Hello,

We build bench-top label feeders, dosing valves and small grippers. We need two very flat stepper motors for places with almost no room along the shaft. Both are two-phase and make 1.8° a step. We would take 10,000 of each a year and fit them as finished units; our fitters swap a motor, they never open one.

The larger has a round 63 mm frame, the smaller is 28 mm wide and at most 38 mm high. Fixings may stand out sideways on both, and so may the larger one's lead exit. Neither may be thicker than 11 mm without its shaft, or weigh more than 110 g and 35 g. They must hold 60 and 9.8 mN·m, give half of that when running, and reach 1,500 rpm. They need not hold when switched off.

Our pulleys weigh up to 100 g and 30 g and take shafts of 4 and 3 mm, +0/−0.012, standing out at least 12 and 7.5 mm. The total side load at the tip is 10 N and 4 N. Bearings should last 8,000 hours at full speed.

The larger motor enters a 60 mm opening from behind, which we can notch, and is held by two M3 screws 66 mm apart. A 150 mm square aluminium plate, relieved for screw heads, lies against its back. The smaller sits with its front flat on a bracket, on two M3 screws 34.1 mm apart.

Our drivers run on 24 V and regulate up to 1.0 A and 0.5 A a phase. The socket takes a JST PHR-4 plug. A 20 N tug on the leads must do no harm. The machines stand indoors, dry and clean, at 5 to 40 °C, and may hold position at full current for hours.

We aim to pay €24 and €17. The manufacturer is a general small-motor works with machining, moulding, casting, presswork, sintering, grinding, winding, extrusion and plating, and the usual suppliers of catalogue parts, strip, bar and circuit boards.

Kind regards

# The design

**1. What the pulleys do to a very short shaft**

The side load acts far outside a short pair of bearings. On the large motor the bearing centres are 5.1 mm apart and the shaft tip is 20.5 mm from the rear one, so the front bearing carries 10 × 20.5 / 5.1 = 40 N. On the small motor it carries 4 × 15.8 / 5.34 = 12 N. The other hard cases are hours at full current, and 1,500 rpm on 24 V.

**2. Fine steps from one plain magnet**

A rotor with alternating magnet poles would need 100 of them for 1.8°. On a Ø16 rotor each would be π × 16 / 100 = 0.5 mm wide, which is awkward to magnetise. I choose a hybrid: one axially magnetised disc between two toothed iron cores, half a tooth pitch apart. Fifty teeth give 360 / (4 × 50) = 1.8°. Eight wound poles stand 45° apart, or 6.25 tooth pitches, so each change of phase pulls the rotor on by a quarter pitch. The drive is direct, and there is no brake, because neither motor has to hold when switched off.

The rotors are Ø29 and Ø16, with a 0.05 mm radial air gap. I estimate about 128 and 19 mN·m with perfect tooth edges; punched edges will give less, so the ratings stay at 60 and 9.8.

**3. Bearings sunk into the rotor**

With bearings beside the rotor, the large motor adds up to 0.6 + 0.4 + 3 + 0.3 + 3.5 + 0.3 + 3 + 0.5 = 11.6 mm, over the limit. So the cores sit on a hub that is recessed from both ends, and the bearing bosses reach into it. Only a 1.5 mm web remains between the spacers, and the motor is 9.6 mm thick. The small motor would just pass at 10.6 mm, but the same layout brings it to 9.4.

The hub is brass and the shaft stainless 303, so neither short-circuits the magnet. The bearings are MR84ZZ and MR63ZZ.

**4. Keeping 0.05 mm open all round**

A separate housing ring would put two fits between bearing and teeth; 0.01 mm of radial play in each would use 0.02 of the gap. Instead both covers press directly on the stator stack, with seats 0.02 mm under its diameter, and close on the stack, not on each other. Seat and bearing pocket are turned in one chucking. The stack's bore and outside are ground in one holding, and the rotor is ground between its shaft's centres. The large stack's bore is ground to 29.12 mm, because the covers close it towards 29.1.

**5. A round case and an arched one**

The large stack is Ø53.5, so four M2 screws fit outside it on a Ø58 circle. Ears on the rear cover let 7.1 mm of the motor sink into the host's opening.

In a 28 mm case with 1 mm walls, a round stack of Ø26 would leave 13 − 12.5 = 0.5 mm of yoke. Half the flux of a 2.2 mm pole needs 1.1. So the small stack is Ø32.5 with its sides cut to 27.9, and shows through windows in the case. Its screws pass through notches in the corners. The permitted height becomes an arch with room for board and leads.

**6. Turns limited by 24 V**

At 1,500 rpm the current alternates at 25 × 50 = 1,250 Hz. With 70 turns a coil and 2 mH a phase, the large motor needs 2π × 1,250 × 0.002 × 1.0 = 16 V for inductance alone. With 85 turns the same current would take 23 V, leaving almost nothing for resistance and back-voltage. The small motor has 47 turns a coil.

**7. Heat through the back**

The large winding has 3.8 Ω a phase: 2 × 1.0² × 3.8 = 7.6 W cold, about 10.4 W hot. I estimate 4.2 K/W from winding to rear face and 3 K/W for the customer's plate, so the rise is 10.4 × 7.2 = 75 K. In a 40 °C room the winding reaches 115 °C, within class B (130 °C).

**8. Taking up the slack**

A wave washer behind the rear bearing pushes the rotor forward with 5 N, or 3.8 N in the small motor. Its remaining travel is only 0.08 or 0.06 mm, less than the stack's ±0.1 mm. So one or two graded shims are picked for each motor after gauging.

**9. A tug on the leads**

Winding ends are wrapped on moulded posts and soldered to a small board, which joins them to the leads. The leads are potted into a hooked guide trapped between the covers. On the large guide a 20 N pull shears two hooks of 1.15 × 3.2 mm: 20 / 7.4 = 2.7 MPa.

**10. Processes that suit the price**

- Covers: die-cast aluminium A380, then turned. Milling 40,000 thin shells a year from plate would cost more in machine time and chips. In zinc, roughly 34 g of large covers would become about 84 g and break the 110 g limit.
- Laminations: stamped electrical steel with bonding varnish, seven 0.5 mm sheets in the large stator and ten of 0.35 mm in the small. Each rotor core is the other turned over, so one die makes both.
- Insulators: moulded PBT-GF30, the same piece at both ends of a stack.
- Lead guides: moulded PA6.
- Boards: 0.8 mm FR4, etched and routed by a circuit-board supplier.
- Shafts and hubs: turned from bar; the shafts are then ground.
- Spacers and shims: stamped. Films: die-cut PET.
- Bought: bearings, magnets, wave washers, screws, wire, leads, resin and plugs.

**Assembly**

1. Bond the stator stack and the two rotor cores. Gauge the stack and grind its bore and outside.
2. Push in the insulators; wind phase A, then phase B.
3. Fit the board, solder, slide in the lead guide, pot and varnish.
4. Press the shaft into the hub. Press on the rear core, bond the magnet to it and press on the front core, turned over. Fill the teeth with resin and grind.
5. Add spacers and press on the bearings.
6. Stick a film into each cover. Put shim and washer into the rear pocket.
7. Push the stator into the rear cover, and lower in the rotor, tapered resin nose first.
8. Push on the front cover over two guide pins; tighten four screws crosswise.
9. Fit the plug, magnetise the closed motor and test it.

Service is by exchange: two M3 screws, one plug and the pulley. On the large motor the host machine's guard and the plate behind the motor come off first, once plate and motor have cooled.

**Check against the brief**

- Step 1.8°: met.
- Frames: met. Ø63, with the lead exit 32.8 mm from the axis; 28 mm wide and 33.9 mm high over the lead guide, of 38 allowed.
- Thickness: met, 9.6 and 9.4 mm against at most 11.
- Mass: not shown yet. The budget is 95 and 28 g, under the limits of 110 and 35; the pieces' masses have to be added up, and the first motors weighed.
- Holding and running torque: to be tested.
- 1,500 rpm: to be tested; the large motor then needs nearly all of the 24 V, and fewer turns if that falls short. Iron loss at 1,250 Hz isn't in the heat sum above and has to be added for long runs.
- Shafts: met, 13.4 and 8.6 mm proud where 12 and 7.5 are needed, ground to −0.008/−0.012, inside +0/−0.012.
- Bearing life: to be tested. The side load alone gives the large front bearing (395 / 40.2)³ million turns, about 10,500 h; magnetic side pull comes on top. For 8,000 h the bearing may carry 395 / ∛720 = 44 N, which leaves about 4 N for its share of that pull, roughly half. That share has to be worked out before release; if it is more, the motor needs a stronger front bearing. The small front bearing needs a dynamic rating of 106 N for the side load alone, to be confirmed with the supplier.
- Mountings and plug: met, with M3 fixings 66 and 34.1 mm apart and a JST PHR-4. The 60 mm opening must be notched for four lugs and the lead guide. M3 heads over 1.4 mm high stand proud of the back.
- Full current for hours at 40 °C: to be tested. The plate itself reaches about 71 °C; with less plate the driver must halve the current at rest. The winding's temperature has to be measured with the guard named below in place.
- Safe to touch at full current: missed. Bare metal at 71 °C burns at a touch, so before release the host machine needs a ventilated guard over plate and large motor, opened only with a tool and after they have cooled. The model doesn't have this guard. Its shape, its vents and the room for the pulley have to be worked out with the customer, on the host machine. At 130 °C the winding loses 10.9 W, so the guard may add only 90 / 10.9 − 7.2, or about 1 K/W. The small motor loses 2 × 0.5² × 3.7 = 1.85 W cold, and its bracket's size isn't known: its case has to be measured on that bracket, and guarded too if it gets hot enough to burn.
- 20 N tug: to be tested, since epoxy grips the leads' polyethylene poorly. If they slip, the guide must get a clamp, which the model lacks.
- 5 to 40 °C: to be tested. With every tolerance at its worst I estimate only 0.005 and 0.003 mm of air gap left at 20 °C, and less in the cold. This stays open: the gap at 5 °C under full side load has to be worked out, and if the teeth can touch, the gap must grow, at a cost in torque, or the bearing pockets be held closer.
- Price: not costed; that has to be done against €24 and €17 before tools are ordered. The single rotor die for each motor, the shared insulators, the cast covers and the catalogue bearings serve it.

The small motor is open round its rim, and only bearing shields keep dirt out of the bearings, so both belong in clean places.

design.py (build123d, millimetres) builds the pieces and their assembly, and ends with product, the parts list, where each made piece names the folder of its shop programs. Its other words: bodies: what moves as one, the first standing still; joins: how the copies of a body hold; joints: a tree, each at 0 in the pose drawn; cables: drawn only; order: each copy with the way it comes from, and how far; show: about six seconds of the product at work; stands: false if it is held, hung or bolted down; mounted: what a wall, door or bench holds; part_of: the larger machine; yearly: how many are made in a year; spec: the ratings, loads, sizes and flows of such a product; drives: what moves each axis; tools: tool points with their payload; tolerances: datums, sizes and fits that matter, by piece. Part 1 of 2:

FILE: design.py
"""Two ultra-flat two-phase hybrid stepper motors, 1.8 degrees a step: a round one of 63 mm and an arched one of 28 mm.

A motor's own frame: z runs along the shaft from the rear face (0) to the front, y points to the leads.
Each cover is drawn lying on its outer face, open side up.
"""
from functools import cache
from math import acos, cos, degrees, pi, radians, sin, tan
from types import SimpleNamespace

from build123d import *


# ---- both motors
POLES = 8  # odd poles are phase A, even poles phase B
ROTOR_TEETH = 50  # 360 / (4 x 50) = 1.8 degrees a step
TOOTH_PITCH = 360 / ROTOR_TEETH
TOOTH_SHARE = 0.42  # a tooth's width, as a share of the pitch: it keeps the detent torque low
SLOT_RUN_OUT = 0.5  # a tooth gap runs so far past the tips
NOSE_W, NOSE_H, NOSE_LEAD_IN = 1.5, 0.5, 0.4  # the resin's tapered nose leads the rotor into the stator
MARK_D, MARK_ANGLE = 0.8, 45  # a hole that tells which way up a rotor core lies
AIR_GAP = 0.05  # radial, in the closed motor
STACK = 3.5  # the bonded stator is gauged to +-0.1; its strip is ordered to +-0.008 over the varnish
SEAT_PRESS = 0.02  # N7 on h5: the covers are pushed on to the stator, so that they centre on it without play
POCKET_TRUE = 0.02  # position of a bearing pocket to the stator's seat
GRIND_BAND = 0.006  # on the diameter: the stack's bore may be so much larger, and the rotor so much smaller

FLOOR = 0.9  # the covers' wall behind the coils
PAD_RAMP, BOSS_RAMP = 0.8, 0.25  # how much wider the pad behind the rotor and the bearing boss are at the foot
STOCK = 0.4  # cast on each face that is turned
DRAFT_OUT, DRAFT_IN = 2, 4
CAST_FILLET = 0.8
LEAD_IN = 0.3
RELIEF_DEPTH, RELIEF_L, RELIEF_RAMP = 0.06, 0.2, 0.05  # undercut at the foot of the stator's seat, for the stack's sharp edge

POCKET_PLAY, POCKET_LEAD_IN = 0.01, 0.2  # H7: the outer rings slide under the wave washer
JOURNAL_PRESS = 0.002  # js5 in a bore of +0/-0.008: warm, the raceway grows 0.01 at most, of the 0.013 to 0.02 that class MC5 has
OUTPUT_UNDER = 0.01  # the output end is -0.008/-0.012, so the front bearing slips over it
WASHER_WAVES = 3
# Each motor's stack, pockets and bearings are gauged, and one or two shims are picked that leave the wave washer its room.
SHIM_T, SHIM_PLAY = 0.2, 0.1  # the usual shim; the grades make 0.05 to 0.7 in steps of 0.025
SPACER_T, SPACER_PLAY = 0.3, 0.1
HUB_LEAD_IN = 0.15
HUB_BORE_OVER, HUB_PRESS, KNURL_SHORT = 0.2, 0.08, 0.1  # the reamed bore clears the journals; the shaft's straight knurl bites into it
HUB_FLANGE_T, HUB_FLANGE_STEP, HUB_NOSE = 0.3, 0.6, 0.3
CORE_PRESS = 0.08  # the hub's straight knurl gives way to the cores' bore, and draws their flat on to its own without play
MAGNET_PLAY = 0.2  # on the hub, on the diameter
BOSS_CLEAR = 0.4  # between the hub's web and a bearing boss: more than the wave washer's travel and a low stack take
SHAFT_SUNK = 0.4  # the shaft's tail below the rear face
SHAFT_CHAMFER = 0.25

WALL = 0.8
LINER_PLAY = 0.1  # a side; the winding's varnish fills it
LINER_DEPTH = 1.65
COIL_BUILD, COIL_CORNER, FLANGE_ROOT = 0.9, 0.6, 0.25
LINK_AT, LINK_LEDGE = 1.1, 0.3  # height and width of the ledge round the insulator, on which the wire passes from coil to coil
POST_D, POST_TOP, POST_FOOT = 1.0, 1.75, 1.5  # each winding end is wrapped round a post; the posts' feet locate the board
FILM_T = 0.1
BOARD_T, BOARD_CLEAR, BOARD_PLAY, BOARD_CORNER = 0.8, 0.4, 0.1, 0.5
LEAD_D, LEADS = 1.0, 4  # AWG 26, UL3265: cross-linked, for 125 C
GUIDE_PLAY, GUIDE_CORNER, GUIDE_DRAFT = 0.1, 0.4, 0.5  # play a side, in the covers and round the leads
POTTING_SUNK = 0.2  # below the guide's mouth

SCREWS = 4
SCREW_D, SCREW_L, SCREW_PITCH = 2, 8, 0.4  # M2 x 8, tightened to 0.12 N m
SCREW_MOUTH = 2.4  # countersink of the tapped hole

PLUG_W, PLUG_FLANGE_W, PLUG_T, PLUG_H, PLUG_PITCH, PLUG_ENTRY = 8.8, 9.8, 3.4, 6.85, 2.0, 2  # JST PHR-4


def polar(r, angle):
    return r * cos(radians(angle)), r * sin(radians(angle))


# ---- the 63 mm motor
FRONT_D = 57.6
LUG_CIRCLE, LUG_FIRST, LUG_W, LUG_REACH, LUG_CORNER, LUG_ROOT = 58, 60, 4.2, 31.1, 1.4, 0.9
REAR_D, FLANGE_D, FLANGE_FROM, FLANGE_RAMP = 58.8, 63, 48.5, 6
PILOT_D, PILOT_PLAY = 60, 0.02  # pilot 60 +0/-0.05; a host that centres on it is notched for the four lugs and the lead guide
EAR_SPAN, EAR_W, EAR_T, EAR_CORNER, EAR_ROOT = 75, 13.8, 2.5, 2.6, 2
EAR_HOLES, EAR_HOLE_D = 66, 3.5  # for M3
EAR_BORE_D, EAR_BORE_DEPTH = 6, 1.4  # counterbore for an M3 head
COIL_ROOM_D = 50
GROOVE_R, GROOVE_AT = 0.3, 1  # down each side of the lead guide, behind its front face
KEY_W, KEY_T, KEY_DEPTH, KEY_PLAY = 1.6, 0.8, 0.5, 0.2  # the lead guide's nose keys the stator
POST_ASIDE, WALL_POST = 5.2, (3.5, 23.3)  # two posts stand beside inner flanges, so far from their poles' middle, and two on the wall
SUNK_HEAD, SUNK_HEAD_H, SINK_D, SINK_POCKET = 3.8, 1.2, 4, 0.3  # ISO 7046 head, and its countersink at the foot of a pocket

LARGE = SimpleNamespace(
    name="Large", thickness=9.6, front_h=5.2, rear_h=4.1, edge=0.2,  # the covers close on the stack, 0.3 short of each other
    shaft_d=4, shaft_out=13.4, centre_d=1.6, centre_mouth=2.1, centre_depth=3, opening=6.2,
    screws=[polar(LUG_CIRCLE / 2, LUG_FIRST + 90 * k) for k in range(SCREWS)], screw_hole=2.4,
    guide_w=6.6, guide_top=32.8, lead_pitch=1.1, colours=("#e2c04a", "#27428f", "#e0622a", "#b3161c"),
    # stator
    iron="electrical steel M400-50A", stack_at=3.2, sheet=0.5, stator_d=53.5, first_pole=157.5, pole_teeth=5, pole_w=4.5, shoe_back=16.3, yoke=23.4, slot_corner=12, tooth_depth=0.75,
    # three layers, 24 mm a turn: 3.8 ohm and 2 mH a phase
    wire=0.2, wire_d=0.22, turns=70, amps=1.0, ohms=3.8, notch_w=3, coil_grams=0.47,
    # rotor
    rotor_d=29, core_sheets=3, magnet_d=25, magnet_t=0.5, magnet_grams=1.34, hub_d=13, hub_flat=6.1, hub_recess=11,
    # bearings, C 395 N: the side load puts 40 N on the front one, which lasts 10,500 h at 1,500 rpm
    bearing="MR84ZZ", bearing_d=8, bearing_w=3, inner_ring=5, outer_ring=7.3, ring_grams=(0.16, 0.4), rear_opening=5.5,
    rear_lip=0.6, front_lip=0.5, boss_d=10, pad_d=30, pad_t=2.3,  # the pockets' floors, the bosses, and the wall behind the rotor
    # wave washer: 5 N as fitted; 0.08 further it lies flat, at 8.3 N and 1,160 MPa, and takes no set
    washer_bore=6, washer_strip=0.12, washer_free=0.32, washer_room=0.2,
    # limits of seat (N7) and pocket (H7); the stack's bore is ground over size, because the covers and their screws close it
    seat_band=(-0.019, 0.011), pocket_band=(-0.01, 0.005), bore_over=0.02,
    # films, board and the foot of the lead guide
    film_d=47.5, film_bore=32.4, board_from=18.35, board_to=24.1, lead_row=22.1, pad_l=1.8, lands=[(2.85, 21.55), (1.2, 19.85)], lead_z=2.4,
    guide_back=1.0, guide_foot=26.85, sleeve_from=26.85, hook_top=28, hook_w=8.4,
    holding=0.06, grams=95, load_kg=0.1, side_load=10,
)

# ---- the 28 mm motor
SMALL_W, ARCH_R, ARCH_CORNER = 28, 18.75, 0.6
SMALL_EAR_SPAN, SMALL_EAR_W, SMALL_EAR_T, SMALL_EAR_CORNER, SMALL_EAR_ROOT = 39, 7.6, 3, 1.6, 1.7
SMALL_EAR_HOLES, SMALL_EAR_THREAD, SMALL_EAR_PITCH, SMALL_EAR_MOUTH = 34.1, 3, 0.5, 3.3  # two M3
SCREW_SQUARE = 23
PAN_HEAD, PAN_HEAD_H, PAN_BORE_D, PAN_BORE_DEPTH = 3, 0.6, 3.2, 0.9  # JCIS 10-70 No. 0 type 1 head, and its counterbore
SMALL_STATOR_W, SCREW_NOTCH = 27.9, 2.4
SMALL_ROOM, BAY_W, BAY_TOP, BAY_CORNER = 12.98, 13, 17.3, 2.5  # octagon for the coils and bay for the board
RAIL_X, RAIL_POSTS = 4.9, (13.2, 15.1)  # the board lies between two rails, with two posts on each
TAB_W, TAB_TOP, TAB_CORNER = 10.6, 16.2, 1.5  # the film's tab, over the posts and the board's lands
LEG_W = 0.8

SMALL = SimpleNamespace(
    name="Small", thickness=9.4, front_h=4.1, rear_h=4.1, edge=0.35,
    shaft_d=3, shaft_out=8.6, centre_d=1.3, centre_mouth=1.8, centre_depth=2.5, opening=5,
    screws=[(x * SCREW_SQUARE / 2, y * SCREW_SQUARE / 2) for x, y in ((1, 1), (-1, 1), (-1, -1), (1, -1))], screw_hole=2.2,
    guide_w=8, guide_top=19.9, lead_pitch=1.25, colours=("#27428f", "#e0622a", "#b3161c", "#e2c04a"),
    # stator
    iron="electrical steel M270-35A", stack_at=2.95, sheet=0.35, stator_d=32.5, first_pole=135, pole_teeth=5, pole_w=2.2, shoe_back=8.9, yoke=12.5, slot_corner=2, tooth_depth=0.45,
    # five layers, 20 mm a turn: 3.7 ohm and 0.9 mH a phase
    wire=0.15, wire_d=0.17, turns=47, amps=0.5, ohms=3.7, notch_w=2, coil_grams=0.15,
    # rotor and bearings
    rotor_d=16, core_sheets=4, magnet_d=14, magnet_t=0.6, magnet_grams=0.33, hub_d=10, hub_flat=4.65, hub_recess=8.4,
    bearing="MR63ZZ", bearing_d=6, bearing_w=2.5, inner_ring=3.8, outer_ring=5.2, ring_grams=(0.08, 0.18), rear_opening=4.5,
    rear_lip=0.6, front_lip=0.6, boss_d=7.6, pad_d=15.5, pad_t=1.8,
    # wave washer: 3.8 N as fitted; 0.06 further it lies flat, at 6.6 N and 1,250 MPa, and takes no set
    washer_bore=4.4, washer_strip=0.1, washer_free=0.24, washer_room=0.16,
    # limits of seat (N7) and pocket (H7); the stack's bore is ground to size
    seat_band=(-0.013, 0.012), pocket_band=(-0.01, 0.002), bore_over=0,
    # films, board and the foot of the lead guide
    film_d=23.8, film_bore=17.6, board_from=12.5, board_to=16.8, lead_row=15.65, pad_l=1.3, lands=[(3, 13.4), (3, 15)], lead_z=3.45,
    guide_back=2.1, guide_foot=14.05, sleeve_from=17.9, hook_top=16.9, hook_w=9.6,
    holding=0.0098, grams=28, load_kg=0.03, side_load=4,
)
MOTORS = (LARGE, SMALL)

# ---- what follows from these sizes
for m in MOTORS:
    m.stack_top, m.stack_mid = m.stack_at + STACK, m.stack_at + STACK / 2
    m.sheets = round(STACK / m.sheet)
    m.bore_d, m.seat_d = m.rotor_d + 2 * AIR_GAP, m.stator_d - SEAT_PRESS
    m.gap_w = round(radians(TOOTH_PITCH) * m.rotor_d / 2 * (1 - TOOTH_SHARE), 2)
    m.pole_angles = [m.first_pole + k * 360 / POLES for k in range(POLES)]
    m.core_t = m.core_sheets * m.sheet
    m.rotor_t = 2 * m.core_t + m.magnet_t
    m.rotor_at = m.stack_mid - m.rotor_t / 2
    m.bearings_at = (m.rear_lip + SHIM_T + m.washer_room, m.thickness - m.front_lip - m.bearing_w)
    m.web_from, m.web_to = m.bearings_at[0] + m.bearing_w + SPACER_T, m.bearings_at[1] - SPACER_T
    m.hub_at, m.hub_l = m.rotor_at - HUB_FLANGE_T, m.rotor_t + HUB_FLANGE_T + HUB_NOSE
    m.hub_chamfer = m.hub_d / 2 - m.hub_flat + CORE_PRESS  # deeper than the flat, so that it leads the cores on to that too
    m.shaft_l = m.thickness + m.shaft_out - SHAFT_SUNK
    m.hub_bore = m.shaft_d + HUB_BORE_OVER
    m.knurl_from, m.knurl_to = m.web_from + KNURL_SHORT - SHAFT_SUNK, m.web_to - KNURL_SHORT - SHAFT_SUNK
    m.journals_to = m.thickness - m.front_lip - SHAFT_SUNK
    m.head_seat = SINK_POCKET + (SINK_D - SCREW_D) / 2 if m is LARGE else PAN_BORE_DEPTH  # where a screw's shank begins
    m.shank_l = SCREW_L - SUNK_HEAD_H if m is LARGE else SCREW_L
    m.former_w, m.former_h = m.pole_w + 2 * (WALL + LINER_PLAY), STACK + 2 * WALL
    m.coil_w, m.coil_top = m.former_w + 2 * COIL_BUILD, WALL + COIL_BUILD
    m.coil_from, m.coil_to = m.shoe_back + LINER_PLAY + WALL, m.yoke - LINER_PLAY - WALL
    m.guide_front = m.thickness - m.front_h
    m.guide_face = m.lead_z - m.guide_front + GUIDE_PLAY
    m.slot_w = (LEADS - 1) * m.lead_pitch + LEAD_D
    m.front_seat, m.rear_seat = m.thickness - m.stack_top, m.stack_at
    m.front_boss, m.rear_boss = m.thickness - m.web_to - BOSS_CLEAR, m.web_from - BOSS_CLEAR  # each houses all but 0.1 of its bearing
    m.front_screws = [(-x, y) for x, y in m.screws]  # the front cover lies turned over

# ---- where the motors stand
SMALL_AT, SMALL_TURNED = (-21.5, -38), 3
LARGE.frame = Pos(0, 0, FLANGE_D / 2) * Rot(90, 0, 0) * Pos(0, 0, -LARGE.thickness)
SMALL.frame = Pos(*SMALL_AT, SMALL_W / 2) * Rot(0, 0, SMALL_TURNED) * Rot(90, 0, 0) * Pos(0, 0, -SMALL.thickness)
# The leads' places: to the right and up from the motor's axis, and along the droop.
LARGE.droop, LARGE.plug_at = 131, 42
SMALL.droop, SMALL.plug_at = 137, 32
LARGE.lead_way = [(0.4, 40, 0), (1, 50, 0), (1.5, 59, 10), (1, 48, 21), (0.3, 20, 23), (0, -15, 24), (0, -26, 28)]
SMALL.lead_way = [(-0.6, 24, 0), (-0.5, 28, 0.5), (0.5, 31.5, 3), (1.5, 32, 8), (0.5, 26, 14), (-0.8, 17, 16), (0, 0, 17), (0, -9, 21)]
OVER = Rot(0, 180, 0)
UPRIGHT, OUTWARD = (Align.CENTER, Align.CENTER, Align.MIN), (Align.CENTER, Align.MIN)


# ---- covers: die-cast in A380, then turned, drilled, tapped and deburred
def corners(sketch, low, high):
    """The sharp corners of an outline that lie between two radii."""
    ends = [(e @ t, e % t) for e in sketch.edges() for t in (0, 1)]

    def sharp(vertex):
        a, b = [heading for spot, heading in ends if (spot - Vector(vertex)).length < 1e-5]
        return a.cross(b).length > 1e-3

    return [v for v in sketch.vertices() if low < Vector(v).length < high and sharp(v)]


def drafted(outline, bottom, top, angle, true_at):
    """A prism that widens upward and has its outline's size at one height."""
    with BuildPart() as prism:
        with BuildSketch(Plane.XY.offset(bottom)):
            add(outline)
        extrude(amount=top - bottom)
        draft(prism.faces().sort_by(Axis.Z)[1:-1], Plane.XY.offset(true_at), -angle)
    return prism.part


def ring_of(points):
    """A body of revolution from (radius, z) corners."""
    with BuildPart() as ring:
        with BuildSketch(Plane.XZ):
            Polygon(*points, align=None)
        revolve(axis=Axis.Z)
    return ring.part


def skin(body, edge):
    """A cover's outside: its broken edge, and the stock on its outer face."""
    with BuildPart() as outside:
        add(body)
        if edge:
            chamfer(outside.faces().sort_by(Axis.Z)[0].edges(), edge)
        extrude(outside.faces().sort_by(Axis.Z)[0], amount=STOCK)
    return outside.part


@cache
def large_front_skin():
    with BuildSketch() as outline:
        Circle(FRONT_D / 2)
        with PolarLocations(LUG_REACH - LUG_W / 2 - 1, 4, 180 - LUG_FIRST):
            RectangleRounded(LUG_W + 2, LUG_W, LUG_CORNER)
        fillet(corners(outline, 0, LUG_REACH), LUG_ROOT)
    return skin(drafted(outline.sketch, 0, LARGE.front_h + STOCK, DRAFT_OUT, 0), LARGE.edge)


@cache
def large_rear_skin():
    flange_r, tip_r = FLANGE_D / 2, EAR_SPAN / 2
    with BuildSketch() as outline:
        for turn in (0, 180):  # each flange runs from its ramp, past two screws, into an ear
            way = [(REAR_D / 2, FLANGE_FROM), (flange_r + 2, FLANGE_FROM + FLANGE_RAMP), (tip_r, 90), (tip_r, 135), (tip_r, 178)]
            Polygon((0, 0), *[polar(r, a + turn) for r, a in way], align=None)
        Circle(flange_r, mode=Mode.INTERSECT)
        Circle(REAR_D / 2)
        Rectangle(EAR_SPAN + 2, EAR_W)
        Circle(tip_r, mode=Mode.INTERSECT)
        fillet(corners(outline, flange_r + 1, tip_r + 1), EAR_CORNER)
        fillet([v for v in corners(outline, 0, flange_r - 1) if abs(v.Y) < EAR_W], EAR_ROOT)
        fillet(corners(outline, 0, flange_r + 1), CAST_FILLET)
    return skin(drafted(outline.sketch, 0, LARGE.rear_h + STOCK, DRAFT_OUT, EAR_T), 0)


def small_outline(ears):
    with BuildSketch() as outline:
        Circle(ARCH_R)
        with Locations((0, -SMALL_W / 2)):
            Rectangle(SMALL_W, 3 * ARCH_R, align=OUTWARD, mode=Mode.INTERSECT)
        fillet(corners(outline, 0, 2 * ARCH_R), ARCH_CORNER)
        if ears:
            RectangleRounded(SMALL_EAR_SPAN, SMALL_EAR_W, SMALL_EAR_CORNER)
            fillet(corners(outline, 0, ARCH_R), SMALL_EAR_ROOT)
    return outline.sketch


@cache
def small_front_skin():
    return skin(drafted(small_outline(True), 0, SMALL.front_h + STOCK, DRAFT_OUT, SMALL.front_h), SMALL.edge)


@cache
def small_rear_skin():
    return skin(drafted(small_outline(False), 0, SMALL.rear_h + STOCK, DRAFT_OUT, SMALL.rear_h), 0)


def octagon(apothem, corner, first_pole):
    """Eight flats, each square to a pole."""
    with BuildSketch() as flats:
        RegularPolygon(apothem, POLES, major_radius=False, rotation=first_pole + 180 / POLES)
        fillet(flats.vertices(), corner)
    return flats.sketch


def coil_room(m, seat, top, boss_top, opening):
    """What the die's core forms in a cover: the room for the coils, round the pad and the cored bearing boss"""
    with BuildSketch() as plan:
        if m is LARGE:
            Circle(COIL_ROOM_D / 2)
        else:
            add(octagon(SMALL_ROOM, m.slot_corner, m.first_pole))
            RectangleRounded(BAY_W, 2 * BAY_TOP, BAY_CORNER)
            with Locations((0, -SMALL_ROOM)):
                Rectangle(SMALL_W, BAY_TOP, align=(Align.CENTER, Align.MAX), mode=Mode.SUBTRACT)
            fillet([v for v in corners(plan, 0, BAY_TOP) if v.Y > 0], CAST_FILLET)
    lean, ledge, crown = tan(radians(DRAFT_IN)), seat + STOCK if m is LARGE else top, boss_top + STOCK
    with BuildPart() as room:
        add(drafted(plan.sketch, FLOOR, ledge, DRAFT_IN, ledge))
        fillet(room.faces().sort_by(Axis.Z)[0].edges(), CAST_FILLET)
        if m is LARGE:  # the stator's seat as cast
            seat_r = m.seat_d / 2 - STOCK
            add(ring_of([(0, ledge), (seat_r - (top - ledge) * lean, ledge), (seat_r, top), (0, top)]))
        add(ring_of([(0, 0), (m.pad_d / 2 + PAD_RAMP, 0), (m.pad_d / 2 + PAD_RAMP, FLOOR), (m.pad_d / 2, m.pad_t), (m.boss_d / 2 + BOSS_RAMP, m.pad_t),
                     (m.boss_d / 2, crown), (0, crown)]), mode=Mode.SUBTRACT)
        core_r = opening / 2 - STOCK
        add(ring_of([(0, FLOOR + STOCK), (core_r - (boss_top - FLOOR) * lean, FLOOR + STOCK), (core_r, crown), (0, crown)]))
    return room.part


def turned_away(m, height, seat, boss_top, lip, opening):
    """What the lathe takes: both faces, and in one chucking the stator's seat, the boss's face and the bearing pocket."""
    seat_r, pocket_r, far = m.seat_d / 2, (m.bearing_d + POCKET_PLAY) / 2, EAR_SPAN
    corner = [(seat_r + RELIEF_DEPTH, seat), (seat_r + RELIEF_DEPTH, seat + RELIEF_L - RELIEF_RAMP), (seat_r, seat + RELIEF_L)]
    return ring_of([(0, -1), (far, -1), (far, 0), (opening / 2, 0), (opening / 2, lip), (pocket_r, lip), (pocket_r, boss_top - POCKET_LEAD_IN),
                    (pocket_r + POCKET_LEAD_IN, boss_top), (m.pad_d / 2, boss_top), (m.pad_d / 2, seat), *corner, (seat_r, height - LEAD_IN),
                    (seat_r + LEAD_IN, height), (far, height), (far, height + 1), (0, height + 1)])


def sunk_hole(d, mouth, pocket=0):
    """A through hole from the outer face, with a 90 degree countersink there, which may lie at the foot of a pocket."""
    return ring_of([(0, -1), (mouth / 2, -1), (mouth / 2, pocket), (d / 2, pocket + (mouth - d) / 2), (d / 2, 10), (0, 10)])


def guide_notch(m):
    """The lead guide's place in the rear cover's rim"""
    with BuildSketch() as plan:
        with Locations((0, m.yoke)):
            Rectangle(m.guide_w + 2 * GUIDE_PLAY, m.guide_top, align=OUTWARD)
            if m is LARGE:
                Rectangle(m.hook_w + 2 * GUIDE_PLAY, m.hook_top + GUIDE_PLAY - m.yoke, align=OUTWARD)
    return drafted(plan.sketch, m.guide_back, m.rear_h + STOCK, DRAFT_OUT, m.guide_back)


def large_front_casting():
    m, top = LARGE, LARGE.front_h + STOCK
    with BuildPart() as casting:
        add(large_front_skin())
        add(coil_room(m, m.front_seat, top, m.front_boss, m.opening), mode=Mode.SUBTRACT)
    return casting.part


def make_large_front_cover():
    m = LARGE
    with BuildPart() as cover:
        add(large_front_casting())
        add(turned_away(m, m.front_h, m.front_seat, m.front_boss, m.front_lip, m.opening), mode=Mode.SUBTRACT)
        with Locations(*m.front_screws):
            add(sunk_hole(SCREW_D, SCREW_MOUTH), mode=Mode.SUBTRACT)  # tapped M2
    return cover.part


def outside_pilot(stock):
    """The step between the pilot and the face of ears and flanges."""
    r, top = (PILOT_D - PILOT_PLAY) / 2, LARGE.rear_h
    if stock:
        return ring_of([(r + stock + 0.2, EAR_T + stock), (EAR_SPAN, EAR_T + stock), (EAR_SPAN, top + stock), (r + stock, top + stock)])
    return ring_of([(r, EAR_T), (EAR_SPAN, EAR_T), (EAR_SPAN, top), (r, top)])


def large_rear_casting():
    m, top = LARGE, LARGE.rear_h + STOCK
    with BuildPart() as casting:
        add(large_rear_skin())
        add(coil_room(m, m.rear_seat, top, m.rear_boss, m.rear_opening), mode=Mode.SUBTRACT)
        add(outside_pilot(STOCK), mode=Mode.SUBTRACT)
        add(guide_notch(m), mode=Mode.SUBTRACT)
    return casting.part


def make_large_rear_cover():
    m = LARGE
    with BuildPart() as cover:
        add(large_rear_casting())
        add(turned_away(m, m.rear_h, m.rear_seat, m.rear_boss, m.rear_lip, m.rear_opening), mode=Mode.SUBTRACT)
        add(outside_pilot(0), mode=Mode.SUBTRACT)
        with Locations(*m.screws):
            add(sunk_hole(m.screw_hole, SINK_D, SINK_POCKET), mode=Mode.SUBTRACT)  # they break through the pilot, behind each lug
        with GridLocations(EAR_HOLES, 0, 2, 1):
            Cylinder(EAR_HOLE_D / 2, 2 * m.rear_h, mode=Mode.SUBTRACT)
            Cylinder(EAR_BORE_D / 2, 2 * EAR_BORE_DEPTH, mode=Mode.SUBTRACT)
    return cover.part


def small_front_casting():
    m, top = SMALL, SMALL.front_h + STOCK
    with BuildPart() as over_ears:  # the ears are thinner than the rim
        with Locations((0, 0, SMALL_EAR_T)):
            Box(2 * SMALL_EAR_SPAN, SMALL_W / 2, top, align=UPRIGHT)
        add(small_rear_skin(), mode=Mode.SUBTRACT)
        with Locations((0, 0, top)):
            Box(SMALL_EAR_SPAN, SMALL_W, top, align=UPRIGHT, mode=Mode.SUBTRACT)
    with BuildPart() as casting:
        add(small_front_skin())
        add(over_ears.part, mode=Mode.SUBTRACT)
        add(coil_room(m, m.front_seat, top, m.front_boss, m.opening), mode=Mode.SUBTRACT)
    return casting.part


def make_small_front_cover():
    m = SMALL
    with BuildPart() as cover:
        add(small_front_casting())
        add(turned_away(m, m.front_h, m.front_seat, m.front_boss, m.front_lip, m.opening), mode=Mode.SUBTRACT)  # the seat opens a window in each side
        with Locations(*m.front_screws):
            add(sunk_hole(SCREW_D, SCREW_MOUTH), mode=Mode.SUBTRACT)  # tapped M2
        with GridLocations(SMALL_EAR_HOLES, 0, 2, 1):
            add(sunk_hole(SMALL_EAR_THREAD, SMALL_EAR_MOUTH), mode=Mode.SUBTRACT)  # tapped M3
    return cover.part


def small_rear_casting():
    m = SMALL
    with BuildPart() as casting:
        add(small_rear_skin())
        add(coil_room(m, m.rear_seat, m.rear_h + STOCK, m.rear_boss, m.rear_opening), mode=Mode.SUBTRACT)
        add(guide_notch(m), mode=Mode.SUBTRACT)
    return casting.part


def make_small_rear_cover():
    m = SMALL
    with BuildPart() as cover:
        add(small_rear_casting())
        add(turned_away(m, m.rear_h, m.rear_seat, m.rear_boss, m.rear_lip, m.rear_opening), mode=Mode.SUBTRACT)
        with Locations(*m.screws):
            Cylinder(m.screw_hole / 2, 3 * m.rear_h, mode=Mode.SUBTRACT)
            Cylinder(PAN_BORE_D / 2, 2 * PAN_BORE_DEPTH, mode=Mode.SUBTRACT)
    return cover.part


# ---- stator
def slot_corners(m):
    """Half of the winding slot beside the pole that lies along x: (x, y) from the bore to the yoke."""
    tip = ((m.pole_teeth - 1) + TOOTH_SHARE) * TOOTH_PITCH / 2
    return [polar(m.bore_d / 2 - 1, tip), (m.shoe_back, m.shoe_back * tan(radians(tip))), (m.shoe_back, m.pole_w / 2), (m.yoke, m.pole_w / 2)]


def tooth_gaps(m):
    """The angles of the gaps between the poles' teeth, which have the rotor's pitch."""
    return [pole + (k - (m.pole_teeth - 2) / 2) * TOOTH_PITCH for pole in m.pole_angles for k in range(m.pole_teeth - 1)]


def poles(m):
    """Necks and shoes in plan, before bore and teeth."""
    half = [*slot_corners(m)[:-1], (m.yoke + 0.5, m.pole_w / 2)]
    with BuildSketch() as plan:
        for angle in m.pole_angles:
            Polygon(*[(x, -y) for x, y in half], *half[::-1], align=None, rotation=angle)
    return plan.sketch


def stator_lamination(m):
    """Electrical steel with bonding varnish."""
    # It is stamped with stock in bore and outside, and drawn as it is once the bonded stack has been ground; the bore, as it is between the covers.
    with BuildPart() as sheet:
        with BuildSketch():
            Circle(m.stator_d / 2)
            add(octagon(m.yoke, m.slot_corner, m.first_pole), mode=Mode.SUBTRACT)
            add(poles(m))
            Circle(m.bore_d / 2, mode=Mode.SUBTRACT)
            with Locations(*[Rot(0, 0, a) * Pos(m.bore_d / 2 - SLOT_RUN_OUT, 0) for a in tooth_gaps(m)]):
                SlotOverall(2 * (m.tooth_depth + SLOT_RUN_OUT), m.gap_w, mode=Mode.SUBTRACT)
            if m is LARGE:
                with Locations((0, m.stator_d / 2)):
                    RectangleRounded(KEY_W + KEY_PLAY, 2 * (KEY_DEPTH + KEY_PLAY), m.sheet / 2, mode=Mode.SUBTRACT)
            else:
                Rectangle(SMALL_STATOR_W, SMALL_STATOR_W, mode=Mode.INTERSECT)
                with Locations(*m.screws):
                    Circle(SCREW_NOTCH / 2, mode=Mode.SUBTRACT)
        extrude(amount=m.sheet)
    return sheet.part


def make_large_stator_lamination():
    return stator_lamination(LARGE)


def make_small_stator_lamination():
    return stator_lamination(SMALL)


def between_coils(m, margin):
    """The free wedge between the two coils beside the large motor's leads."""
    half = 180 / POLES
    apex = (m.coil_w / 2 + margin) / sin(radians(half))
    with BuildSketch() as wedge:
        Polygon((0, apex), (m.yoke * tan(radians(half)), apex + m.yoke), (-m.yoke * tan(radians(half)), apex + m.yoke), align=None)
    return wedge.sketch


def both_sides(spots):
    return [(side * x, y) for side in (-1, 1) for x, y in spots]


def flange_post():
    """The frame of the large insulator's right inner post: it stands in line with its pole's inner flange."""
    return Rot(0, 0, 90 - 180 / POLES) * Pos(LARGE.coil_from - WALL / 2, POST_ASIDE)


def posts(m):
    """The two posts on the right of the board, in the order of their lands."""
    return [WALL_POST, tuple(flange_post().position)[:2]] if m is LARGE else [(RAIL_X, y) for y in RAIL_POSTS]


def slot_back(m, inset):
    """The outline so far inside the backs of the winding slots."""
    return octagon(m.yoke - inset, m.slot_corner - inset, m.first_pole)


def bobbin(m):
    """Half of the coil former round the pole that lies along x, with its two flanges."""
    with BuildPart() as former:
        with BuildSketch(Plane.YZ.offset(m.coil_from)) as neck:
            with Locations((0, -LINER_DEPTH)):
                Rectangle(m.former_w, LINER_DEPTH + WALL, align=OUTWARD)
            fillet(neck.vertices().group_by(Axis.Y)[-1], COIL_CORNER)
        extrude(amount=m.coil_to - m.coil_from)
        with Locations((m.coil_from - WALL / 2, 0, -LINER_DEPTH), (m.coil_to + WALL / 2, 0, -LINER_DEPTH)):
            Box(WALL, m.coil_w, LINER_DEPTH + m.coil_top, align=UPRIGHT)
        roots = former.edges().filter_by(Plane.YZ).filter_by_position(Axis.X, m.coil_from - 0.01, m.coil_to + 0.01)
        fillet([e for e in roots if abs(e.center().Y) < m.former_w / 2 + 0.01 and -LINER_DEPTH + 0.01 < e.center().Z < WALL + 0.01], FLANGE_ROOT)
    return former.part


def insulator(m):
    """One of two that meet in the slots. z = 0 is the stack's face: liners reach down into the slots, coil formers and flanges stand on it."""
    at_poles = [Rot(0, 0, a) for a in m.pole_angles]
    former = bobbin(m)
    with BuildPart() as half:
        with BuildSketch(Plane.XY.offset(-LINER_DEPTH)):
            add(slot_back(m, LINER_PLAY))
            add(slot_back(m, LINER_PLAY + WALL), mode=Mode.SUBTRACT)
        extrude(amount=LINER_DEPTH + m.coil_top)
        if m is LARGE:  # way for leads and board
            with BuildSketch():
                add(between_coils(m, 0))
            extrude(amount=m.coil_top, mode=Mode.SUBTRACT)
        with Locations(*at_poles):
            add(former)
        with BuildSketch():  # room for the poles
            with Locations(*[p * Pos(m.yoke, 0) for p in at_poles]):
                Rectangle(m.yoke, m.pole_w + 2 * LINER_PLAY)
        extrude(amount=-LINER_DEPTH, mode=Mode.SUBTRACT)
        with BuildSketch(Plane.XY.offset(LINK_AT)):  # the link wires' ledge, and a notch out to it in each slot
            Circle(m.stator_d / 2)
            add(slot_back(m, LINER_PLAY + LINK_LEDGE), mode=Mode.SUBTRACT)
            with PolarLocations(m.yoke, POLES, m.first_pole + 180 / POLES):
                Rectangle(4 * WALL, m.notch_w)
        extrude(amount=m.coil_top, mode=Mode.SUBTRACT)
        with BuildSketch():  # the posts' feet, as high as the board
            if m is LARGE:
                with Locations(*posts(m)):
                    Circle(POST_FOOT / 2)
                with Locations(flange_post()):
                    Rectangle(WALL, POST_ASIDE - m.former_w / 2, align=(Align.CENTER, Align.MAX))
            else:
                SlotCenterPoint((RAIL_X, (m.yoke + RAIL_POSTS[1]) / 2), posts(m)[1], POST_FOOT)
            mirror(about=Plane.YZ)
        extrude(amount=BOARD_T)
        with Locations(*both_sides(posts(m))):
            Cylinder(POST_D / 2, POST_TOP, align=UPRIGHT)
    return half.part


def make_large_insulator():
    return insulator(LARGE)


def make_small_insulator():
    return insulator(SMALL)


def coil(m):
    """The turns round one pole; z runs outward along the pole."""
    # The maker winds it in place from bought wire and varnishes it; it is drawn as one solid bundle
    with BuildPart() as turns:
        with BuildSketch():
            RectangleRounded(m.former_h + 2 * COIL_BUILD, m.coil_w, COIL_CORNER + COIL_BUILD)
            RectangleRounded(m.former_h, m.former_w, COIL_CORNER, mode=Mode.SUBTRACT)
        extrude(amount=m.coil_to - m.coil_from)
        fillet([e for end in (0, -1) for e in turns.faces().sort_by(Axis.Z)[end].edges()], FLANGE_ROOT)
    return turns.part


def make_large_coil():
    return coil(LARGE)


def make_small_coil():
    return coil(SMALL)


def pad_x(m, k):
    return (k - (LEADS - 1) / 2) * m.lead_pitch


def board(m):
    """Joins the four winding ends to the leads, which lie flat on their pads. It lies on the stack's rear face; its origin is on the motor's axis."""
    # Large: pads and lands face the rear, and the joints end 0.7 short of the film. Small: the pads face forward into the bay, and the lands' joints end 0.8 short.
    nest = POST_FOOT / 2 + BOARD_PLAY
    with BuildPart() as bare:
        with BuildSketch() as outline:
            with Locations((0, m.board_from)):
                Rectangle(m.yoke if m is LARGE else 2 * (RAIL_X - nest), m.board_to - m.board_from, align=OUTWARD)
            if m is LARGE:
                add(between_coils(m, BOARD_CLEAR), mode=Mode.INTERSECT)
                with Locations(*both_sides([(WALL_POST[0] + nest, WALL_POST[1] + nest)])):
                    RectangleRounded(4 * nest, 4 * nest, nest, mode=Mode.SUBTRACT)
            fillet(corners(outline, 0, m.stator_d), BOARD_CORNER)
        extrude(amount=BOARD_T)
    return bare.part


def make_large_board():
    return board(LARGE)


def make_small_board():
    return board(SMALL)


def flat_ring(outside, bore, thickness):
    with BuildPart() as ring:
        with BuildSketch():
            Circle(outside / 2)
            Circle(bore / 2, mode=Mode.SUBTRACT)
        extrude(amount=thickness)
    return ring.part


def make_large_film():
    return flat_ring(LARGE.film_d, LARGE.film_bore, FILM_T)


def make_small_film():
    with BuildPart() as film:
        with BuildSketch() as plan:
            Circle(SMALL.film_d / 2)
            Rectangle(TAB_W, TAB_TOP, align=OUTWARD)
            fillet(plan.vertices().group_by(Axis.Y)[-1], TAB_CORNER)
            Circle(SMALL.film_bore / 2, mode=Mode.SUBTRACT)
        extrude(amount=FILM_T)
    return film.part


# ---- lead guides: z runs along the leads, from the motor's axis; y = 0 is the middle of the leads, +y the rear
def guide_section(m, width):
    with BuildSketch() as section:
        with Locations((0, m.guide_face)):
            RectangleRounded(width, m.guide_front - m.guide_back - 2 * GUIDE_PLAY, GUIDE_CORNER, align=OUTWARD)
    return section.sketch


def lead_slot(m, bottom):
    """The leads slide through it. It narrows toward the mouth."""
    with BuildSketch() as mouth:
        RectangleRounded(m.slot_w + 2 * GUIDE_PLAY, LEAD_D + 2 * GUIDE_PLAY, GUIDE_CORNER)
    return drafted(mouth.sketch, bottom, m.guide_top, -GUIDE_DRAFT, m.guide_top)


def make_large_lead_guide():
    m = LARGE
    with BuildSketch() as sleeve:
        add(guide_section(m, m.guide_w))
        with Locations(*both_sides([(m.guide_w / 2, m.guide_face + GROOVE_AT)])):
            Circle(GROOVE_R, mode=Mode.SUBTRACT)
    with BuildPart() as guide:
        add(drafted(sleeve.sketch, m.hook_top, m.guide_top, -GUIDE_DRAFT, m.hook_top))
        fillet(guide.faces().sort_by(Axis.Z)[-1].edges(), 0.2)
        with BuildSketch(Plane.XY.offset(m.guide_foot)):  # the foot hooks behind the rim
            add(guide_section(m, m.hook_w))
        extrude(amount=m.hook_top - m.guide_foot)
        with Locations((0, m.guide_face, m.guide_foot)):
            Box(KEY_W, KEY_T, KEY_DEPTH + GUIDE_PLAY, align=(Align.CENTER, Align.MIN, Align.MAX))
        add(lead_slot(m, m.guide_foot), mode=Mode.SUBTRACT)
    return guide.part


def make_small_lead_guide():
    m = SMALL
    leg_x = m.guide_w / 2 - LEG_W
    with BuildPart() as guide:
        with BuildSketch(Plane.XY.offset(m.hook_top)):
            add(guide_section(m, m.guide_w))
        extrude(amount=m.guide_top - m.hook_top)
        fillet(guide.faces().sort_by(Axis.Z)[-1].edges(), 0.3)
        with Locations((0, 0, m.sleeve_from)):
            Box(2 * leg_x, m.guide_w, m.sleeve_from, align=(Align.CENTER, Align.CENTER, Align.MAX), mode=Mode.SUBTRACT)
        with BuildSketch(Plane.XY.offset(m.guide_foot)):  # two legs stand on the stator and hook behind the rim
            with Locations((0, m.guide_face)):
                Rectangle(m.hook_w, m.guide_front - m.stack_at - 2 * GUIDE_PLAY, align=OUTWARD)
            Rectangle(2 * leg_x, m.guide_w, mode=Mode.SUBTRACT)
        extrude(amount=m.hook_top - m.guide_foot)
        add(lead_slot(m, m.sleeve_from), mode=Mode.SUBTRACT)
    return guide.part


def potting(m):
    """Epoxy bonds the leads into the guide, so that a pull goes through its hooks into the cover and spares the solder joints"""
    with BuildPart() as fill:
        add(lead_slot(m, m.sleeve_from))
        split(bisect_by=Plane.XY.offset(m.guide_top - POTTING_SUNK), keep=Keep.BOTTOM)
        with GridLocations(m.lead_pitch, 0, LEADS, 1):
            Cylinder(LEAD_D / 2, m.guide_top, align=UPRIGHT, mode=Mode.SUBTRACT)
    return fill.part


def make_large_lead_potting():
    return potting(LARGE)


def make_small_lead_potting():
    return potting(SMALL)


# ---- rotor
def rotor_gaps():
    """The flat lies a quarter pitch off a gap, so the front core, which is turned over, stands half a pitch on. The flat is tight, and holds that to about 0.2 degrees."""
    return [90 + (k + 0.25) * TOOTH_PITCH for k in range(ROTOR_TEETH)]


def flat_angle(m):
    """Half the angle that the hub's flat spans."""
    return degrees(acos(2 * m.hub_flat / m.hub_d))


def mark_at(m):
    return polar((m.hub_d / 2 + m.rotor_d / 2 - m.tooth_depth) / 2, MARK_ANGLE)


def rotor_lamination(m):
    """Fifty teeth, a bore with a flat, and the mark"""
    # It is stamped with stock on its teeth, and drawn as it is once the whole rotor has been ground.
    with BuildSketch() as bore:
        Circle(m.hub_d / 2)
        with Locations((0, m.hub_flat)):
            Rectangle(m.hub_d, m.hub_d, align=OUTWARD, mode=Mode.SUBTRACT)
    with BuildPart() as sheet:
        with BuildSketch():
            Circle(m.rotor_d / 2)
            with Locations(*[Rot(0, 0, a) * Pos(m.rotor_d / 2 + SLOT_RUN_OUT, 0) for a in rotor_gaps()]):
                SlotOverall(2 * (m.tooth_depth + SLOT_RUN_OUT), m.gap_w, mode=Mode.SUBTRACT)
            add(bore.sketch, mode=Mode.SUBTRACT)
            with Locations(mark_at(m)):
                Circle(MARK_D / 2, mode=Mode.SUBTRACT)
        extrude(amount=m.sheet)
    return sheet.part


def make_large_rotor_lamination():
    return rotor_lamination(LARGE)


def make_small_rotor_lamination():
    return rotor_lamination(SMALL)


def resin(m):
    """Epoxy fills the tooth gaps and the groove round the magnet, so that no chip lodges there. It is ground flush with the teeth"""
    r = m.rotor_d / 2
    with BuildPart() as fill:
        add(ring_of([(r - NOSE_W, 0), (r - NOSE_W, -NOSE_H), (r - NOSE_LEAD_IN, -NOSE_H), (r, 0)]))
        for z, way_round in ((0, 1), (m.core_t + m.magnet_t, -1)):
            with BuildSketch(Plane.XY.offset(z)):
                with Locations(*[Rot(0, 0, 90 + way_round * (a - 90)) * Pos(r + SLOT_RUN_OUT, 0) for a in rotor_gaps()]):
                    SlotOverall(2 * (m.tooth_depth + SLOT_RUN_OUT), m.gap_w)
                Circle(r, mode=Mode.INTERSECT)
            extrude(amount=m.core_t)
        with BuildSketch(Plane.XY.offset(m.core_t)):
            Circle(r)
            Circle(m.magnet_d / 2, mode=Mode.SUBTRACT)
        extrude(amount=m.magnet_t)
    return fill.part


def make_large_resin():
    return resin(LARGE)


def make_small_resin():
    return resin(SMALL)


def make_large_magnet():
    return flat_ring(LARGE.magnet_d, LARGE.hub_d + MAGNET_PLAY, LARGE.magnet_t)


def make_small_magnet():
    return flat_ring(SMALL.magnet_d, SMALL.hub_d + MAGNET_PLAY, SMALL.magnet_t)


def hub(m):
    """Brass, so that it doesn't short the magnet. The covers' bearing bosses reach into its recesses"""
    bore, seat, flange, recess = m.hub_bore / 2, (m.hub_d + CORE_PRESS) / 2, m.hub_d / 2 + HUB_FLANGE_STEP, m.hub_recess / 2
    low, high = m.web_from - m.hub_at, m.web_to - m.hub_at
    with BuildPart() as turned:
        add(ring_of([(bore, low), (recess, low), (recess, 0), (flange, 0), (flange, HUB_FLANGE_T), (seat, HUB_FLANGE_T),
                     (seat, m.hub_l - m.hub_chamfer), (seat - m.hub_chamfer, m.hub_l), (recess, m.hub_l), (recess, high), (bore + HUB_LEAD_IN, high), (bore, high - HUB_LEAD_IN)]))
        with Locations((0, m.hub_flat, 0)):
            Box(2 * flange, flange, 2 * m.hub_l + 1, align=(Align.CENTER, Align.MIN, Align.CENTER), mode=Mode.SUBTRACT)
    return turned.part


def make_large_hub():
    return hub(LARGE)


def make_small_hub():
    return hub(SMALL)


def shaft(m):
    """Non-magnetic stainless. The hub's seat is knurled; the journals are ground to js5, . z = 0 is its tail."""
    r, journal, seat, c = (m.shaft_d - OUTPUT_UNDER) / 2, (m.shaft_d + JOURNAL_PRESS) / 2, (m.hub_bore + HUB_PRESS) / 2, SHAFT_CHAMFER
    point = m.centre_d / 2 / tan(radians(59))
    centre = [(0, m.centre_depth), (m.centre_d / 2, m.centre_depth - point), (m.centre_d / 2, (m.centre_mouth - m.centre_d) / 2), (m.centre_mouth / 2, 0)]
    with BuildPart() as rod:
        add(ring_of([*centre, (journal - c, 0), (journal, c), (journal, m.knurl_from), (seat, m.knurl_from), (seat, m.knurl_to), (journal, m.knurl_to),
                     (journal, m.journals_to), (r, m.journals_to), (r, m.shaft_l - c), (r - c, m.shaft_l), *[(x, m.shaft_l - z) for x, z in centre[::-1]]]))
    return rod.part


def make_large_shaft():
    return shaft(LARGE)


def make_small_shaft():
    return shaft(SMALL)


def make_large_spacer():
    return flat_ring(LARGE.inner_ring + SPACER_PLAY, LARGE.shaft_d + SPACER_PLAY, SPACER_T)


def make_small_spacer():
    return flat_ring(SMALL.inner_ring + SPACER_PLAY, SMALL.shaft_d + SPACER_PLAY, SPACER_T)


def make_large_shim():
    return flat_ring(LARGE.bearing_d - SHIM_PLAY, LARGE.washer_bore, SHIM_T)  # under the wave washer


def make_small_shim():
    return flat_ring(SMALL.bearing_d - SHIM_PLAY, SMALL.washer_bore, SHIM_T)  # under the wave washer


# ---- bought parts
def inner_ring(m):
    return flat_ring(m.inner_ring, m.shaft_d, m.bearing_w)


def outer_ring(m):
    # The balls, cage and shields are drawn as part of this ring
    r, ring, shield, c, sunk = m.bearing_d / 2, m.outer_ring / 2, m.inner_ring / 2 + 0.04, 0.1, 0.15
    half = [(shield, sunk), (ring, sunk), (ring, 0), (r - c, 0), (r, c)]
    return ring_of([*half, *[(x, m.bearing_w - z) for x, z in half[::-1]]])


def make_large_bearing_inner():
    return inner_ring(LARGE)


def make_large_bearing_outer():
    return outer_ring(LARGE)


def make_small_bearing_inner():
    return inner_ring(SMALL)


def make_small_bearing_outer():
    return outer_ring(SMALL)


def wave_washer(m):
    """As fitted behind the rear bearing's outer ring"""
    rise, steps = (m.washer_room - m.washer_strip) / 2, 12 * WASHER_WAVES
    inside, outside = m.washer_bore / 2, m.bearing_d / 2 - 0.1
    rims = [Edge.make_spline([(*polar(r, 360 * k / steps), z + rise * (1 + cos(radians(360 * k / steps * WASHER_WAVES)))) for k in range(steps)], periodic=True, parameters=list(range(steps + 1)))
            for r, z in ((inside, 0), (outside, 0), (outside, m.washer_strip), (inside, m.washer_strip))]
    with BuildPart() as washer:
        add(Solid(Shell([Face.make_surface_from_curves(a, b) for a, b in zip(rims, rims[1:] + rims[:1])])).fix())
    return washer.part


def make_large_wave_washer():
    return wave_washer(LARGE)


def make_small_wave_washer():
    return wave_washer(SMALL)


def case_screw(m, head):
    """head: its (radius, z) corners, from the shank up. The origin is where the shank begins."""
    r, top = SCREW_D / 2, head[-1][1]
    with BuildPart() as screw:
        add(ring_of([(0, -m.shank_l), (r - 0.25, -m.shank_l), (r, 0.25 - m.shank_l), (r, 0), *head, (0, top)]))
        for plane in (Plane.XZ, Plane.YZ):  # cross recess
            with BuildSketch(plane):
                Polygon((-1, top), (-0.3, top - 1), (0.3, top - 1), (1, top), align=None)
            extrude(amount=0.22, both=True, mode=Mode.SUBTRACT)
    return screw.part


def make_large_screw():
    return case_screw(LARGE, [(SUNK_HEAD / 2, (SUNK_HEAD - SCREW_D) / 2), (SUNK_HEAD / 2, SUNK_HEAD_H)])


def make_small_screw():
    return case_screw(SMALL, [(PAN_HEAD / 2, 0), (PAN_HEAD / 2, PAN_HEAD_H - 0.25), (PAN_HEAD / 2 - 0.25, PAN_HEAD_H)])


def make_plug():
    """JST PHR-4, 2 mm pitch. The leads enter at z = 0; two ribs key it"""
    with BuildPart() as plug:
        Box(PLUG_W, PLUG_T, PLUG_H, align=UPRIGHT)
        chamfer(plug.faces().sort_by(Axis.Z)[-1].edges(), LEAD_IN)
        Box(PLUG_FLANGE_W, PLUG_T, 0.8, align=UPRIGHT)
        with Locations((0, -PLUG_T / 2)), GridLocations(1.5 * PLUG_PITCH, 0, 2, 1):
            Box(0.7, 2.2, PLUG_H - 1, align=UPRIGHT)
        with GridLocations(PLUG_PITCH, 0, LEADS, 1):
            Box(1.4, 1.9, PLUG_ENTRY, align=UPRIGHT, mode=Mode.SUBTRACT)
            with Locations((0, 0, PLUG_H - 1.5)):
                Box(0.7, 0.7, 1.5, align=UPRIGHT, mode=Mode.SUBTRACT)
    return plug.part


# ---- places
def at(m, z):
    return m.frame * Pos(0, 0, z)


def behind_stack(m):
    """The rear insulator's frame, which board and winding wires share."""
    return at(m, m.stack_at) * OVER

def stator_places(m):
    return [at(m, m.stack_at + k * m.sheet) for k in range(m.sheets)]


def rotor_places(m):
    rear = [at(m, m.rotor_at + k * m.sheet) for k in range(m.core_sheets)]
    return rear + [at(m, m.rotor_at + m.core_t + m.magnet_t + (k + 1) * m.sheet) * OVER for k in range(m.core_sheets)]


def coil_places(m):
    return [behind_stack(m) * Rot(0, 0, a) * Pos(m.coil_from, 0, -STACK / 2) * Rot(0, 90, 0) for a in m.pole_angles]


def screw_places(m):
    return [m.frame * Pos(x, y, m.head_seat) * OVER for x, y in m.screws]


def guide_place(m):
    return at(m, m.lead_z) * Rot(-90, 0, 0)


def on_lead_way(m, right, up, along):
    return (m.frame * Pos(right, up, m.lead_z)).position + Vector(*polar(along, m.droop))


def plug_place(m):
    spot = on_lead_way(m, 0, 0, m.plug_at)
    return Pos(spot.X, spot.Y, PLUG_T / 2) * Rot(0, 0, m.droop - 90) * Rot(-90, 0, 0)


def point(frame, *xyz):
    return list((frame * Pos(*xyz)).position)


def way(frame, *xyz):
    return list(((frame * Pos(*xyz)).position - frame.position).normalized())


# ---- wiring
def leads(m):
    """Pins 1 and 2 serve phase A, 3 and 4 phase B: from the board's pads, through the guide, into the plug. Seen from the front, pin 1 is on the right."""
    plug, stations = plug_place(m), 24
    up, right, into, across = (Vector(way(*v)) for v in ((m.frame, 0, 1, 0), (m.frame, 1, 0, 0), (plug, 0, 0, 1), (plug, 1, 0, 0)))
    middle = Edge.make_spline([on_lead_way(m, 0, m.guide_top, 0), *[on_lead_way(m, *p) for p in m.lead_way], plug.position], tangents=[up, into])
    on_board = m.stack_at - BOARD_T - LEAD_D / 2 if m is LARGE else m.stack_at + LEAD_D / 2
    out = []
    for k, colour in enumerate(m.colours):
        place = (LEADS - 1) / 2 - k
        stops = [(point(m.frame, -pad_x(m, k), y, z), up) for y, z in ((m.lead_row, on_board), (m.board_to, on_board), (m.sleeve_from, m.lead_z))]
        for t in (n / stations for n in range(stations + 1)):
            heading, side = middle % t, right + (across - right) * t ** 4
            pitch = m.lead_pitch + (PLUG_PITCH - m.lead_pitch) * t ** 12
            stops.append((middle @ t + (side - heading * side.dot(heading)).normalized() * place * pitch, heading))
        stops.append((point(plug, place * PLUG_PITCH, 0, PLUG_ENTRY), into))
        out.append({"d": LEAD_D, "finish": f"{colour} plastic", "through": [["frame", list(p), list(d)] for p, d in stops]})
    return out


def windings(m):
    """The wire from coil to coil, and its ends. It lies taut on the insulators' ledges, phase A on the rear one and phase B on the front one"""
    r, half, p = m.wire_d / 2 + 0.01, 180 / POLES, m.pole_angles
    rear, front, on_board = LINK_AT + r, -STACK - LINK_AT - r, BOARD_T + r
    bend, flat = m.slot_corner - LINER_PLAY - LINK_LEDGE + r, (m.yoke - m.slot_corner) * tan(radians(half))
    to_pole = bend * pi / POLES + flat

    def on_ledge(slot, along, z):
        """So far on from the middle of the slot at that angle."""
        turn = max(-half, min(half, degrees(along / bend)))
        corner = Vector(*polar((m.yoke - m.slot_corner) / cos(radians(half)), slot), z)
        return corner + Vector(polar(bend, slot + turn)) + Vector(polar(along - bend * radians(turn), slot + turn + 90))

    def behind(pole, z, side):
        """From the notch on one side of a pole to its middle."""
        return [on_ledge(pole + side * half, -side * (m.notch_w / 2 + (to_pole - m.notch_w / 2) * k / 4), z) for k in range(5)]

    def on_coil(pole, side, z, x=m.coil_to - WALL / 2):
        return (Rot(0, 0, pole) * Pos(x, side * (m.coil_w / 2 - r), z)).position

    def link(pole, z):
        return [on_coil(pole - 2 * half, 1, z), *behind(pole, z, -1), *behind(pole, z, 1)[-2::-1], on_coil(pole + 2 * half, -1, z)]

    def wrapped(run, side, k):
        """On to a post, round it, and down to the land beside it. The first post is wrapped low, and the second high."""
        (x, y), (u, v) = posts(m)[k], m.lands[k]
        post, land = Vector(side * x, y), Vector(side * u, v)
        come, leave = (Vector(1, 0).get_signed_angle(w, Vector(0, 0, 1)) for w in (post - Vector(run[-1].X, run[-1].Y), land - post))
        turn = 360 + (-side * (leave - come)) % 360
        steps, top = round(turn / 45), (on_board + 4 * r, POST_TOP - 2 * r)[k]
        return [*run, *[post + Vector(*polar(POST_D / 2 + r, come + side * (90 - turn * n / steps)), top + (on_board - top) * n / steps) for n in range(steps + 1)], land + Vector(0, 0, on_board)]

    def through_slot(x, y):
        """From the front ledge to the rear."""
        return [Vector(x, y, z) for z in (front + LINK_AT / 4, -STACK - LINK_AT / 4, LINK_AT / 4, LINK_AT * 3 / 4)]

    if m is LARGE:  # the board lies between coils 7 and 8
        past_flange = [to_pole - m.coil_w / 2 + r * k for k in (4, -1)]
        ends = [wrapped([*link(p[7], rear)[:4:-1], *[on_ledge(90, s, rear) for s in past_flange]], -1, 0),
                wrapped([on_coil(p[6], 1, rear, m.coil_from + WALL)], 1, 1), wrapped([on_coil(p[7], -1, rear, m.coil_from + WALL)], -1, 1),
                wrapped([*link(p[6], front)[:6], *[on_ledge(90, -s, front) for s in past_flange], *through_slot(WALL_POST[0] + POST_D, WALL_POST[1] - POST_D)], 1, 0)]
    else:  # the board lies behind coil 8
        def past_post(side):
            """High along the rail, past the near post to the far one."""
            return [Vector(side * (RAIL_X - POST_FOOT / 2), y, POST_TOP - 2 * r) for y in (m.yoke - WALL, m.yoke, RAIL_POSTS[0])]

        ends = [wrapped([on_coil(p[0], -1, rear)], -1, 0), wrapped([on_coil(p[6], 1, rear)], 1, 0),
                wrapped([on_coil(p[7], 1, rear), *past_post(-1)], -1, 1),
                wrapped([*link(p[6], front)[:-1], Vector(*polar(m.yoke - WALL / 2, 90 - half), front), *through_slot(*polar(m.coil_to, 90 - half)), *past_post(1)], 1, 1)]
    frame, runs = behind_stack(m), [*[link(pole, front if k % 2 == 0 else rear) for k, pole in enumerate(p[:6])], *ends]
    return [{"d": m.wire_d, "finish": "copper",
             "through": [["frame", point(frame, *b), way(frame, *((b - a).normalized() + (c - b).normalized()))] for a, b, c in zip([2 * run[0] - run[1], *run], run, [*run[1:], 2 * run[-1] - run[-2]])]}
            for run in runs]


# ---- what each motor adds to the product
def copies(m, piece, count):
    return [f"{m.name} {piece}-{k + 1}" for k in range(count)]


def one(m, piece, k=1):
    return f"{m.name} {piece}-{k}"


def pieces_of(m):
    def made(piece, material, finish, **more):
        return {f"{m.name} {piece}": {"folder": f"{m.name} {piece}".lower().replace(" ", "_"), "material": material, "finish": finish, **more}}

    def bought(piece, name, material, finish, **more):
        return {f"{m.name} {piece}": {"bought": name, "material": material, "finish": finish, **more}}

    large = m is LARGE
    bearing = f"ball bearing {m.bearing} {m.shaft_d} x {m.bearing_d} x {m.bearing_w}, clearance MC5"
    screw = "countersunk cross-recess screw ISO 7046" if large else "pan-head cross-recess precision screw JCIS 10-70 No. 0 type 1,"
    thread = {"male": True, "d": SCREW_D, "pitch": SCREW_PITCH, "from": [0, 0, 0], "to": [0, 0, -m.shank_l]}
    return {
        **made("front cover", "aluminium A380", "aluminium"), **made("rear cover", "aluminium A380", "aluminium"),
        **made("stator lamination", m.iron, "steel" if large else "black paint"), **made("rotor lamination", m.iron, "steel"),
        **made("insulator", "PBT-GF30", "#ece8dc plastic"), **made("board", "FR4", "green plastic"), **made("film", "PET", "#e6e2d0 plastic"),
        **made("lead guide", "PA6", "#b5a17c plastic" if large else "#cfcdc4 plastic"),
        **made("shaft", "stainless steel 303", "stainless steel"), **made("hub", "brass C360", "brass"), **made("spacer", "brass C260", "brass"),
        **made("shim", "stainless spring steel 301", "stainless steel"),
        **bought("coil", f"enamelled copper wire {m.wire} mm, solderable, class B, wound {m.turns} turns", "copper", "copper", grams=m.coil_grams),
        **bought("magnet", f"NdFeB ring magnet N38SH {m.magnet_d} x {m.hub_d + MAGNET_PLAY} x {m.magnet_t}, axial", "NdFeB", "nickel", grams=m.magnet_grams),
        **bought("resin", "epoxy potting resin, class B", "epoxy", "#3fa394 plastic"),
        **bought("lead potting", "epoxy potting resin, class B", "epoxy", "#3fa394 plastic"),
        **bought("bearing inner", bearing, "bearing steel 100Cr6", "steel", grams=m.ring_grams[0]),
        **bought("bearing outer", bearing, "bearing steel 100Cr6", "dark steel", grams=m.ring_grams[1]),
        **bought("wave washer", f"wave spring washer {m.washer_bore} x {m.bearing_d - 0.2} x {m.washer_strip}, {m.washer_free} free", "spring steel", "blackened steel", flexible=True),
        **bought("screw", f"{screw} M{SCREW_D} x {SCREW_L}, with a thread-locking patch", "steel", "zinc steel", grams=0.2, threads=[thread]),
    }


def rotor_of(m):
    return [one(m, "shaft"), one(m, "hub"), one(m, "magnet"), one(m, "resin"), *copies(m, "rotor lamination", 2 * m.core_sheets), *copies(m, "spacer", 2), *copies(m, "bearing inner", 2)]


def joins_of(m):
    stator, cores = copies(m, "stator lamination", m.sheets), copies(m, "rotor lamination", 2 * m.core_sheets)
    return [
        *[[a, b, "glue"] for pack in (stator, cores[:m.core_sheets], cores[m.core_sheets:]) for a, b in zip(pack, pack[1:])],  # bonding varnish
        [stator[0], one(m, "rear cover"), "press"], [stator[-1], one(m, "front cover"), "press"],
        *[[c, one(m, "insulator", k), "tie"] for c in copies(m, "coil", POLES) for k in (1, 2)],
        [one(m, "board"), one(m, "insulator"), "glue"],
        [one(m, "lead potting"), one(m, "lead guide"), "glue"],
        [one(m, "film", 1), one(m, "rear cover"), "glue"], [one(m, "film", 2), one(m, "front cover"), "glue"],  # self-adhesive
        *[[c, one(m, "hub"), "press"] for c in cores],  # knurled
        *[[one(m, piece), c, "glue"] for piece in ("magnet", "resin") for c in cores[m.core_sheets - 1:m.core_sheets + 1]],
        [one(m, "shaft"), one(m, "hub"), "press"],  # knurled
        *[[one(m, "shaft"), ring, "press"] for ring in copies(m, "bearing inner", 2)],
    ]
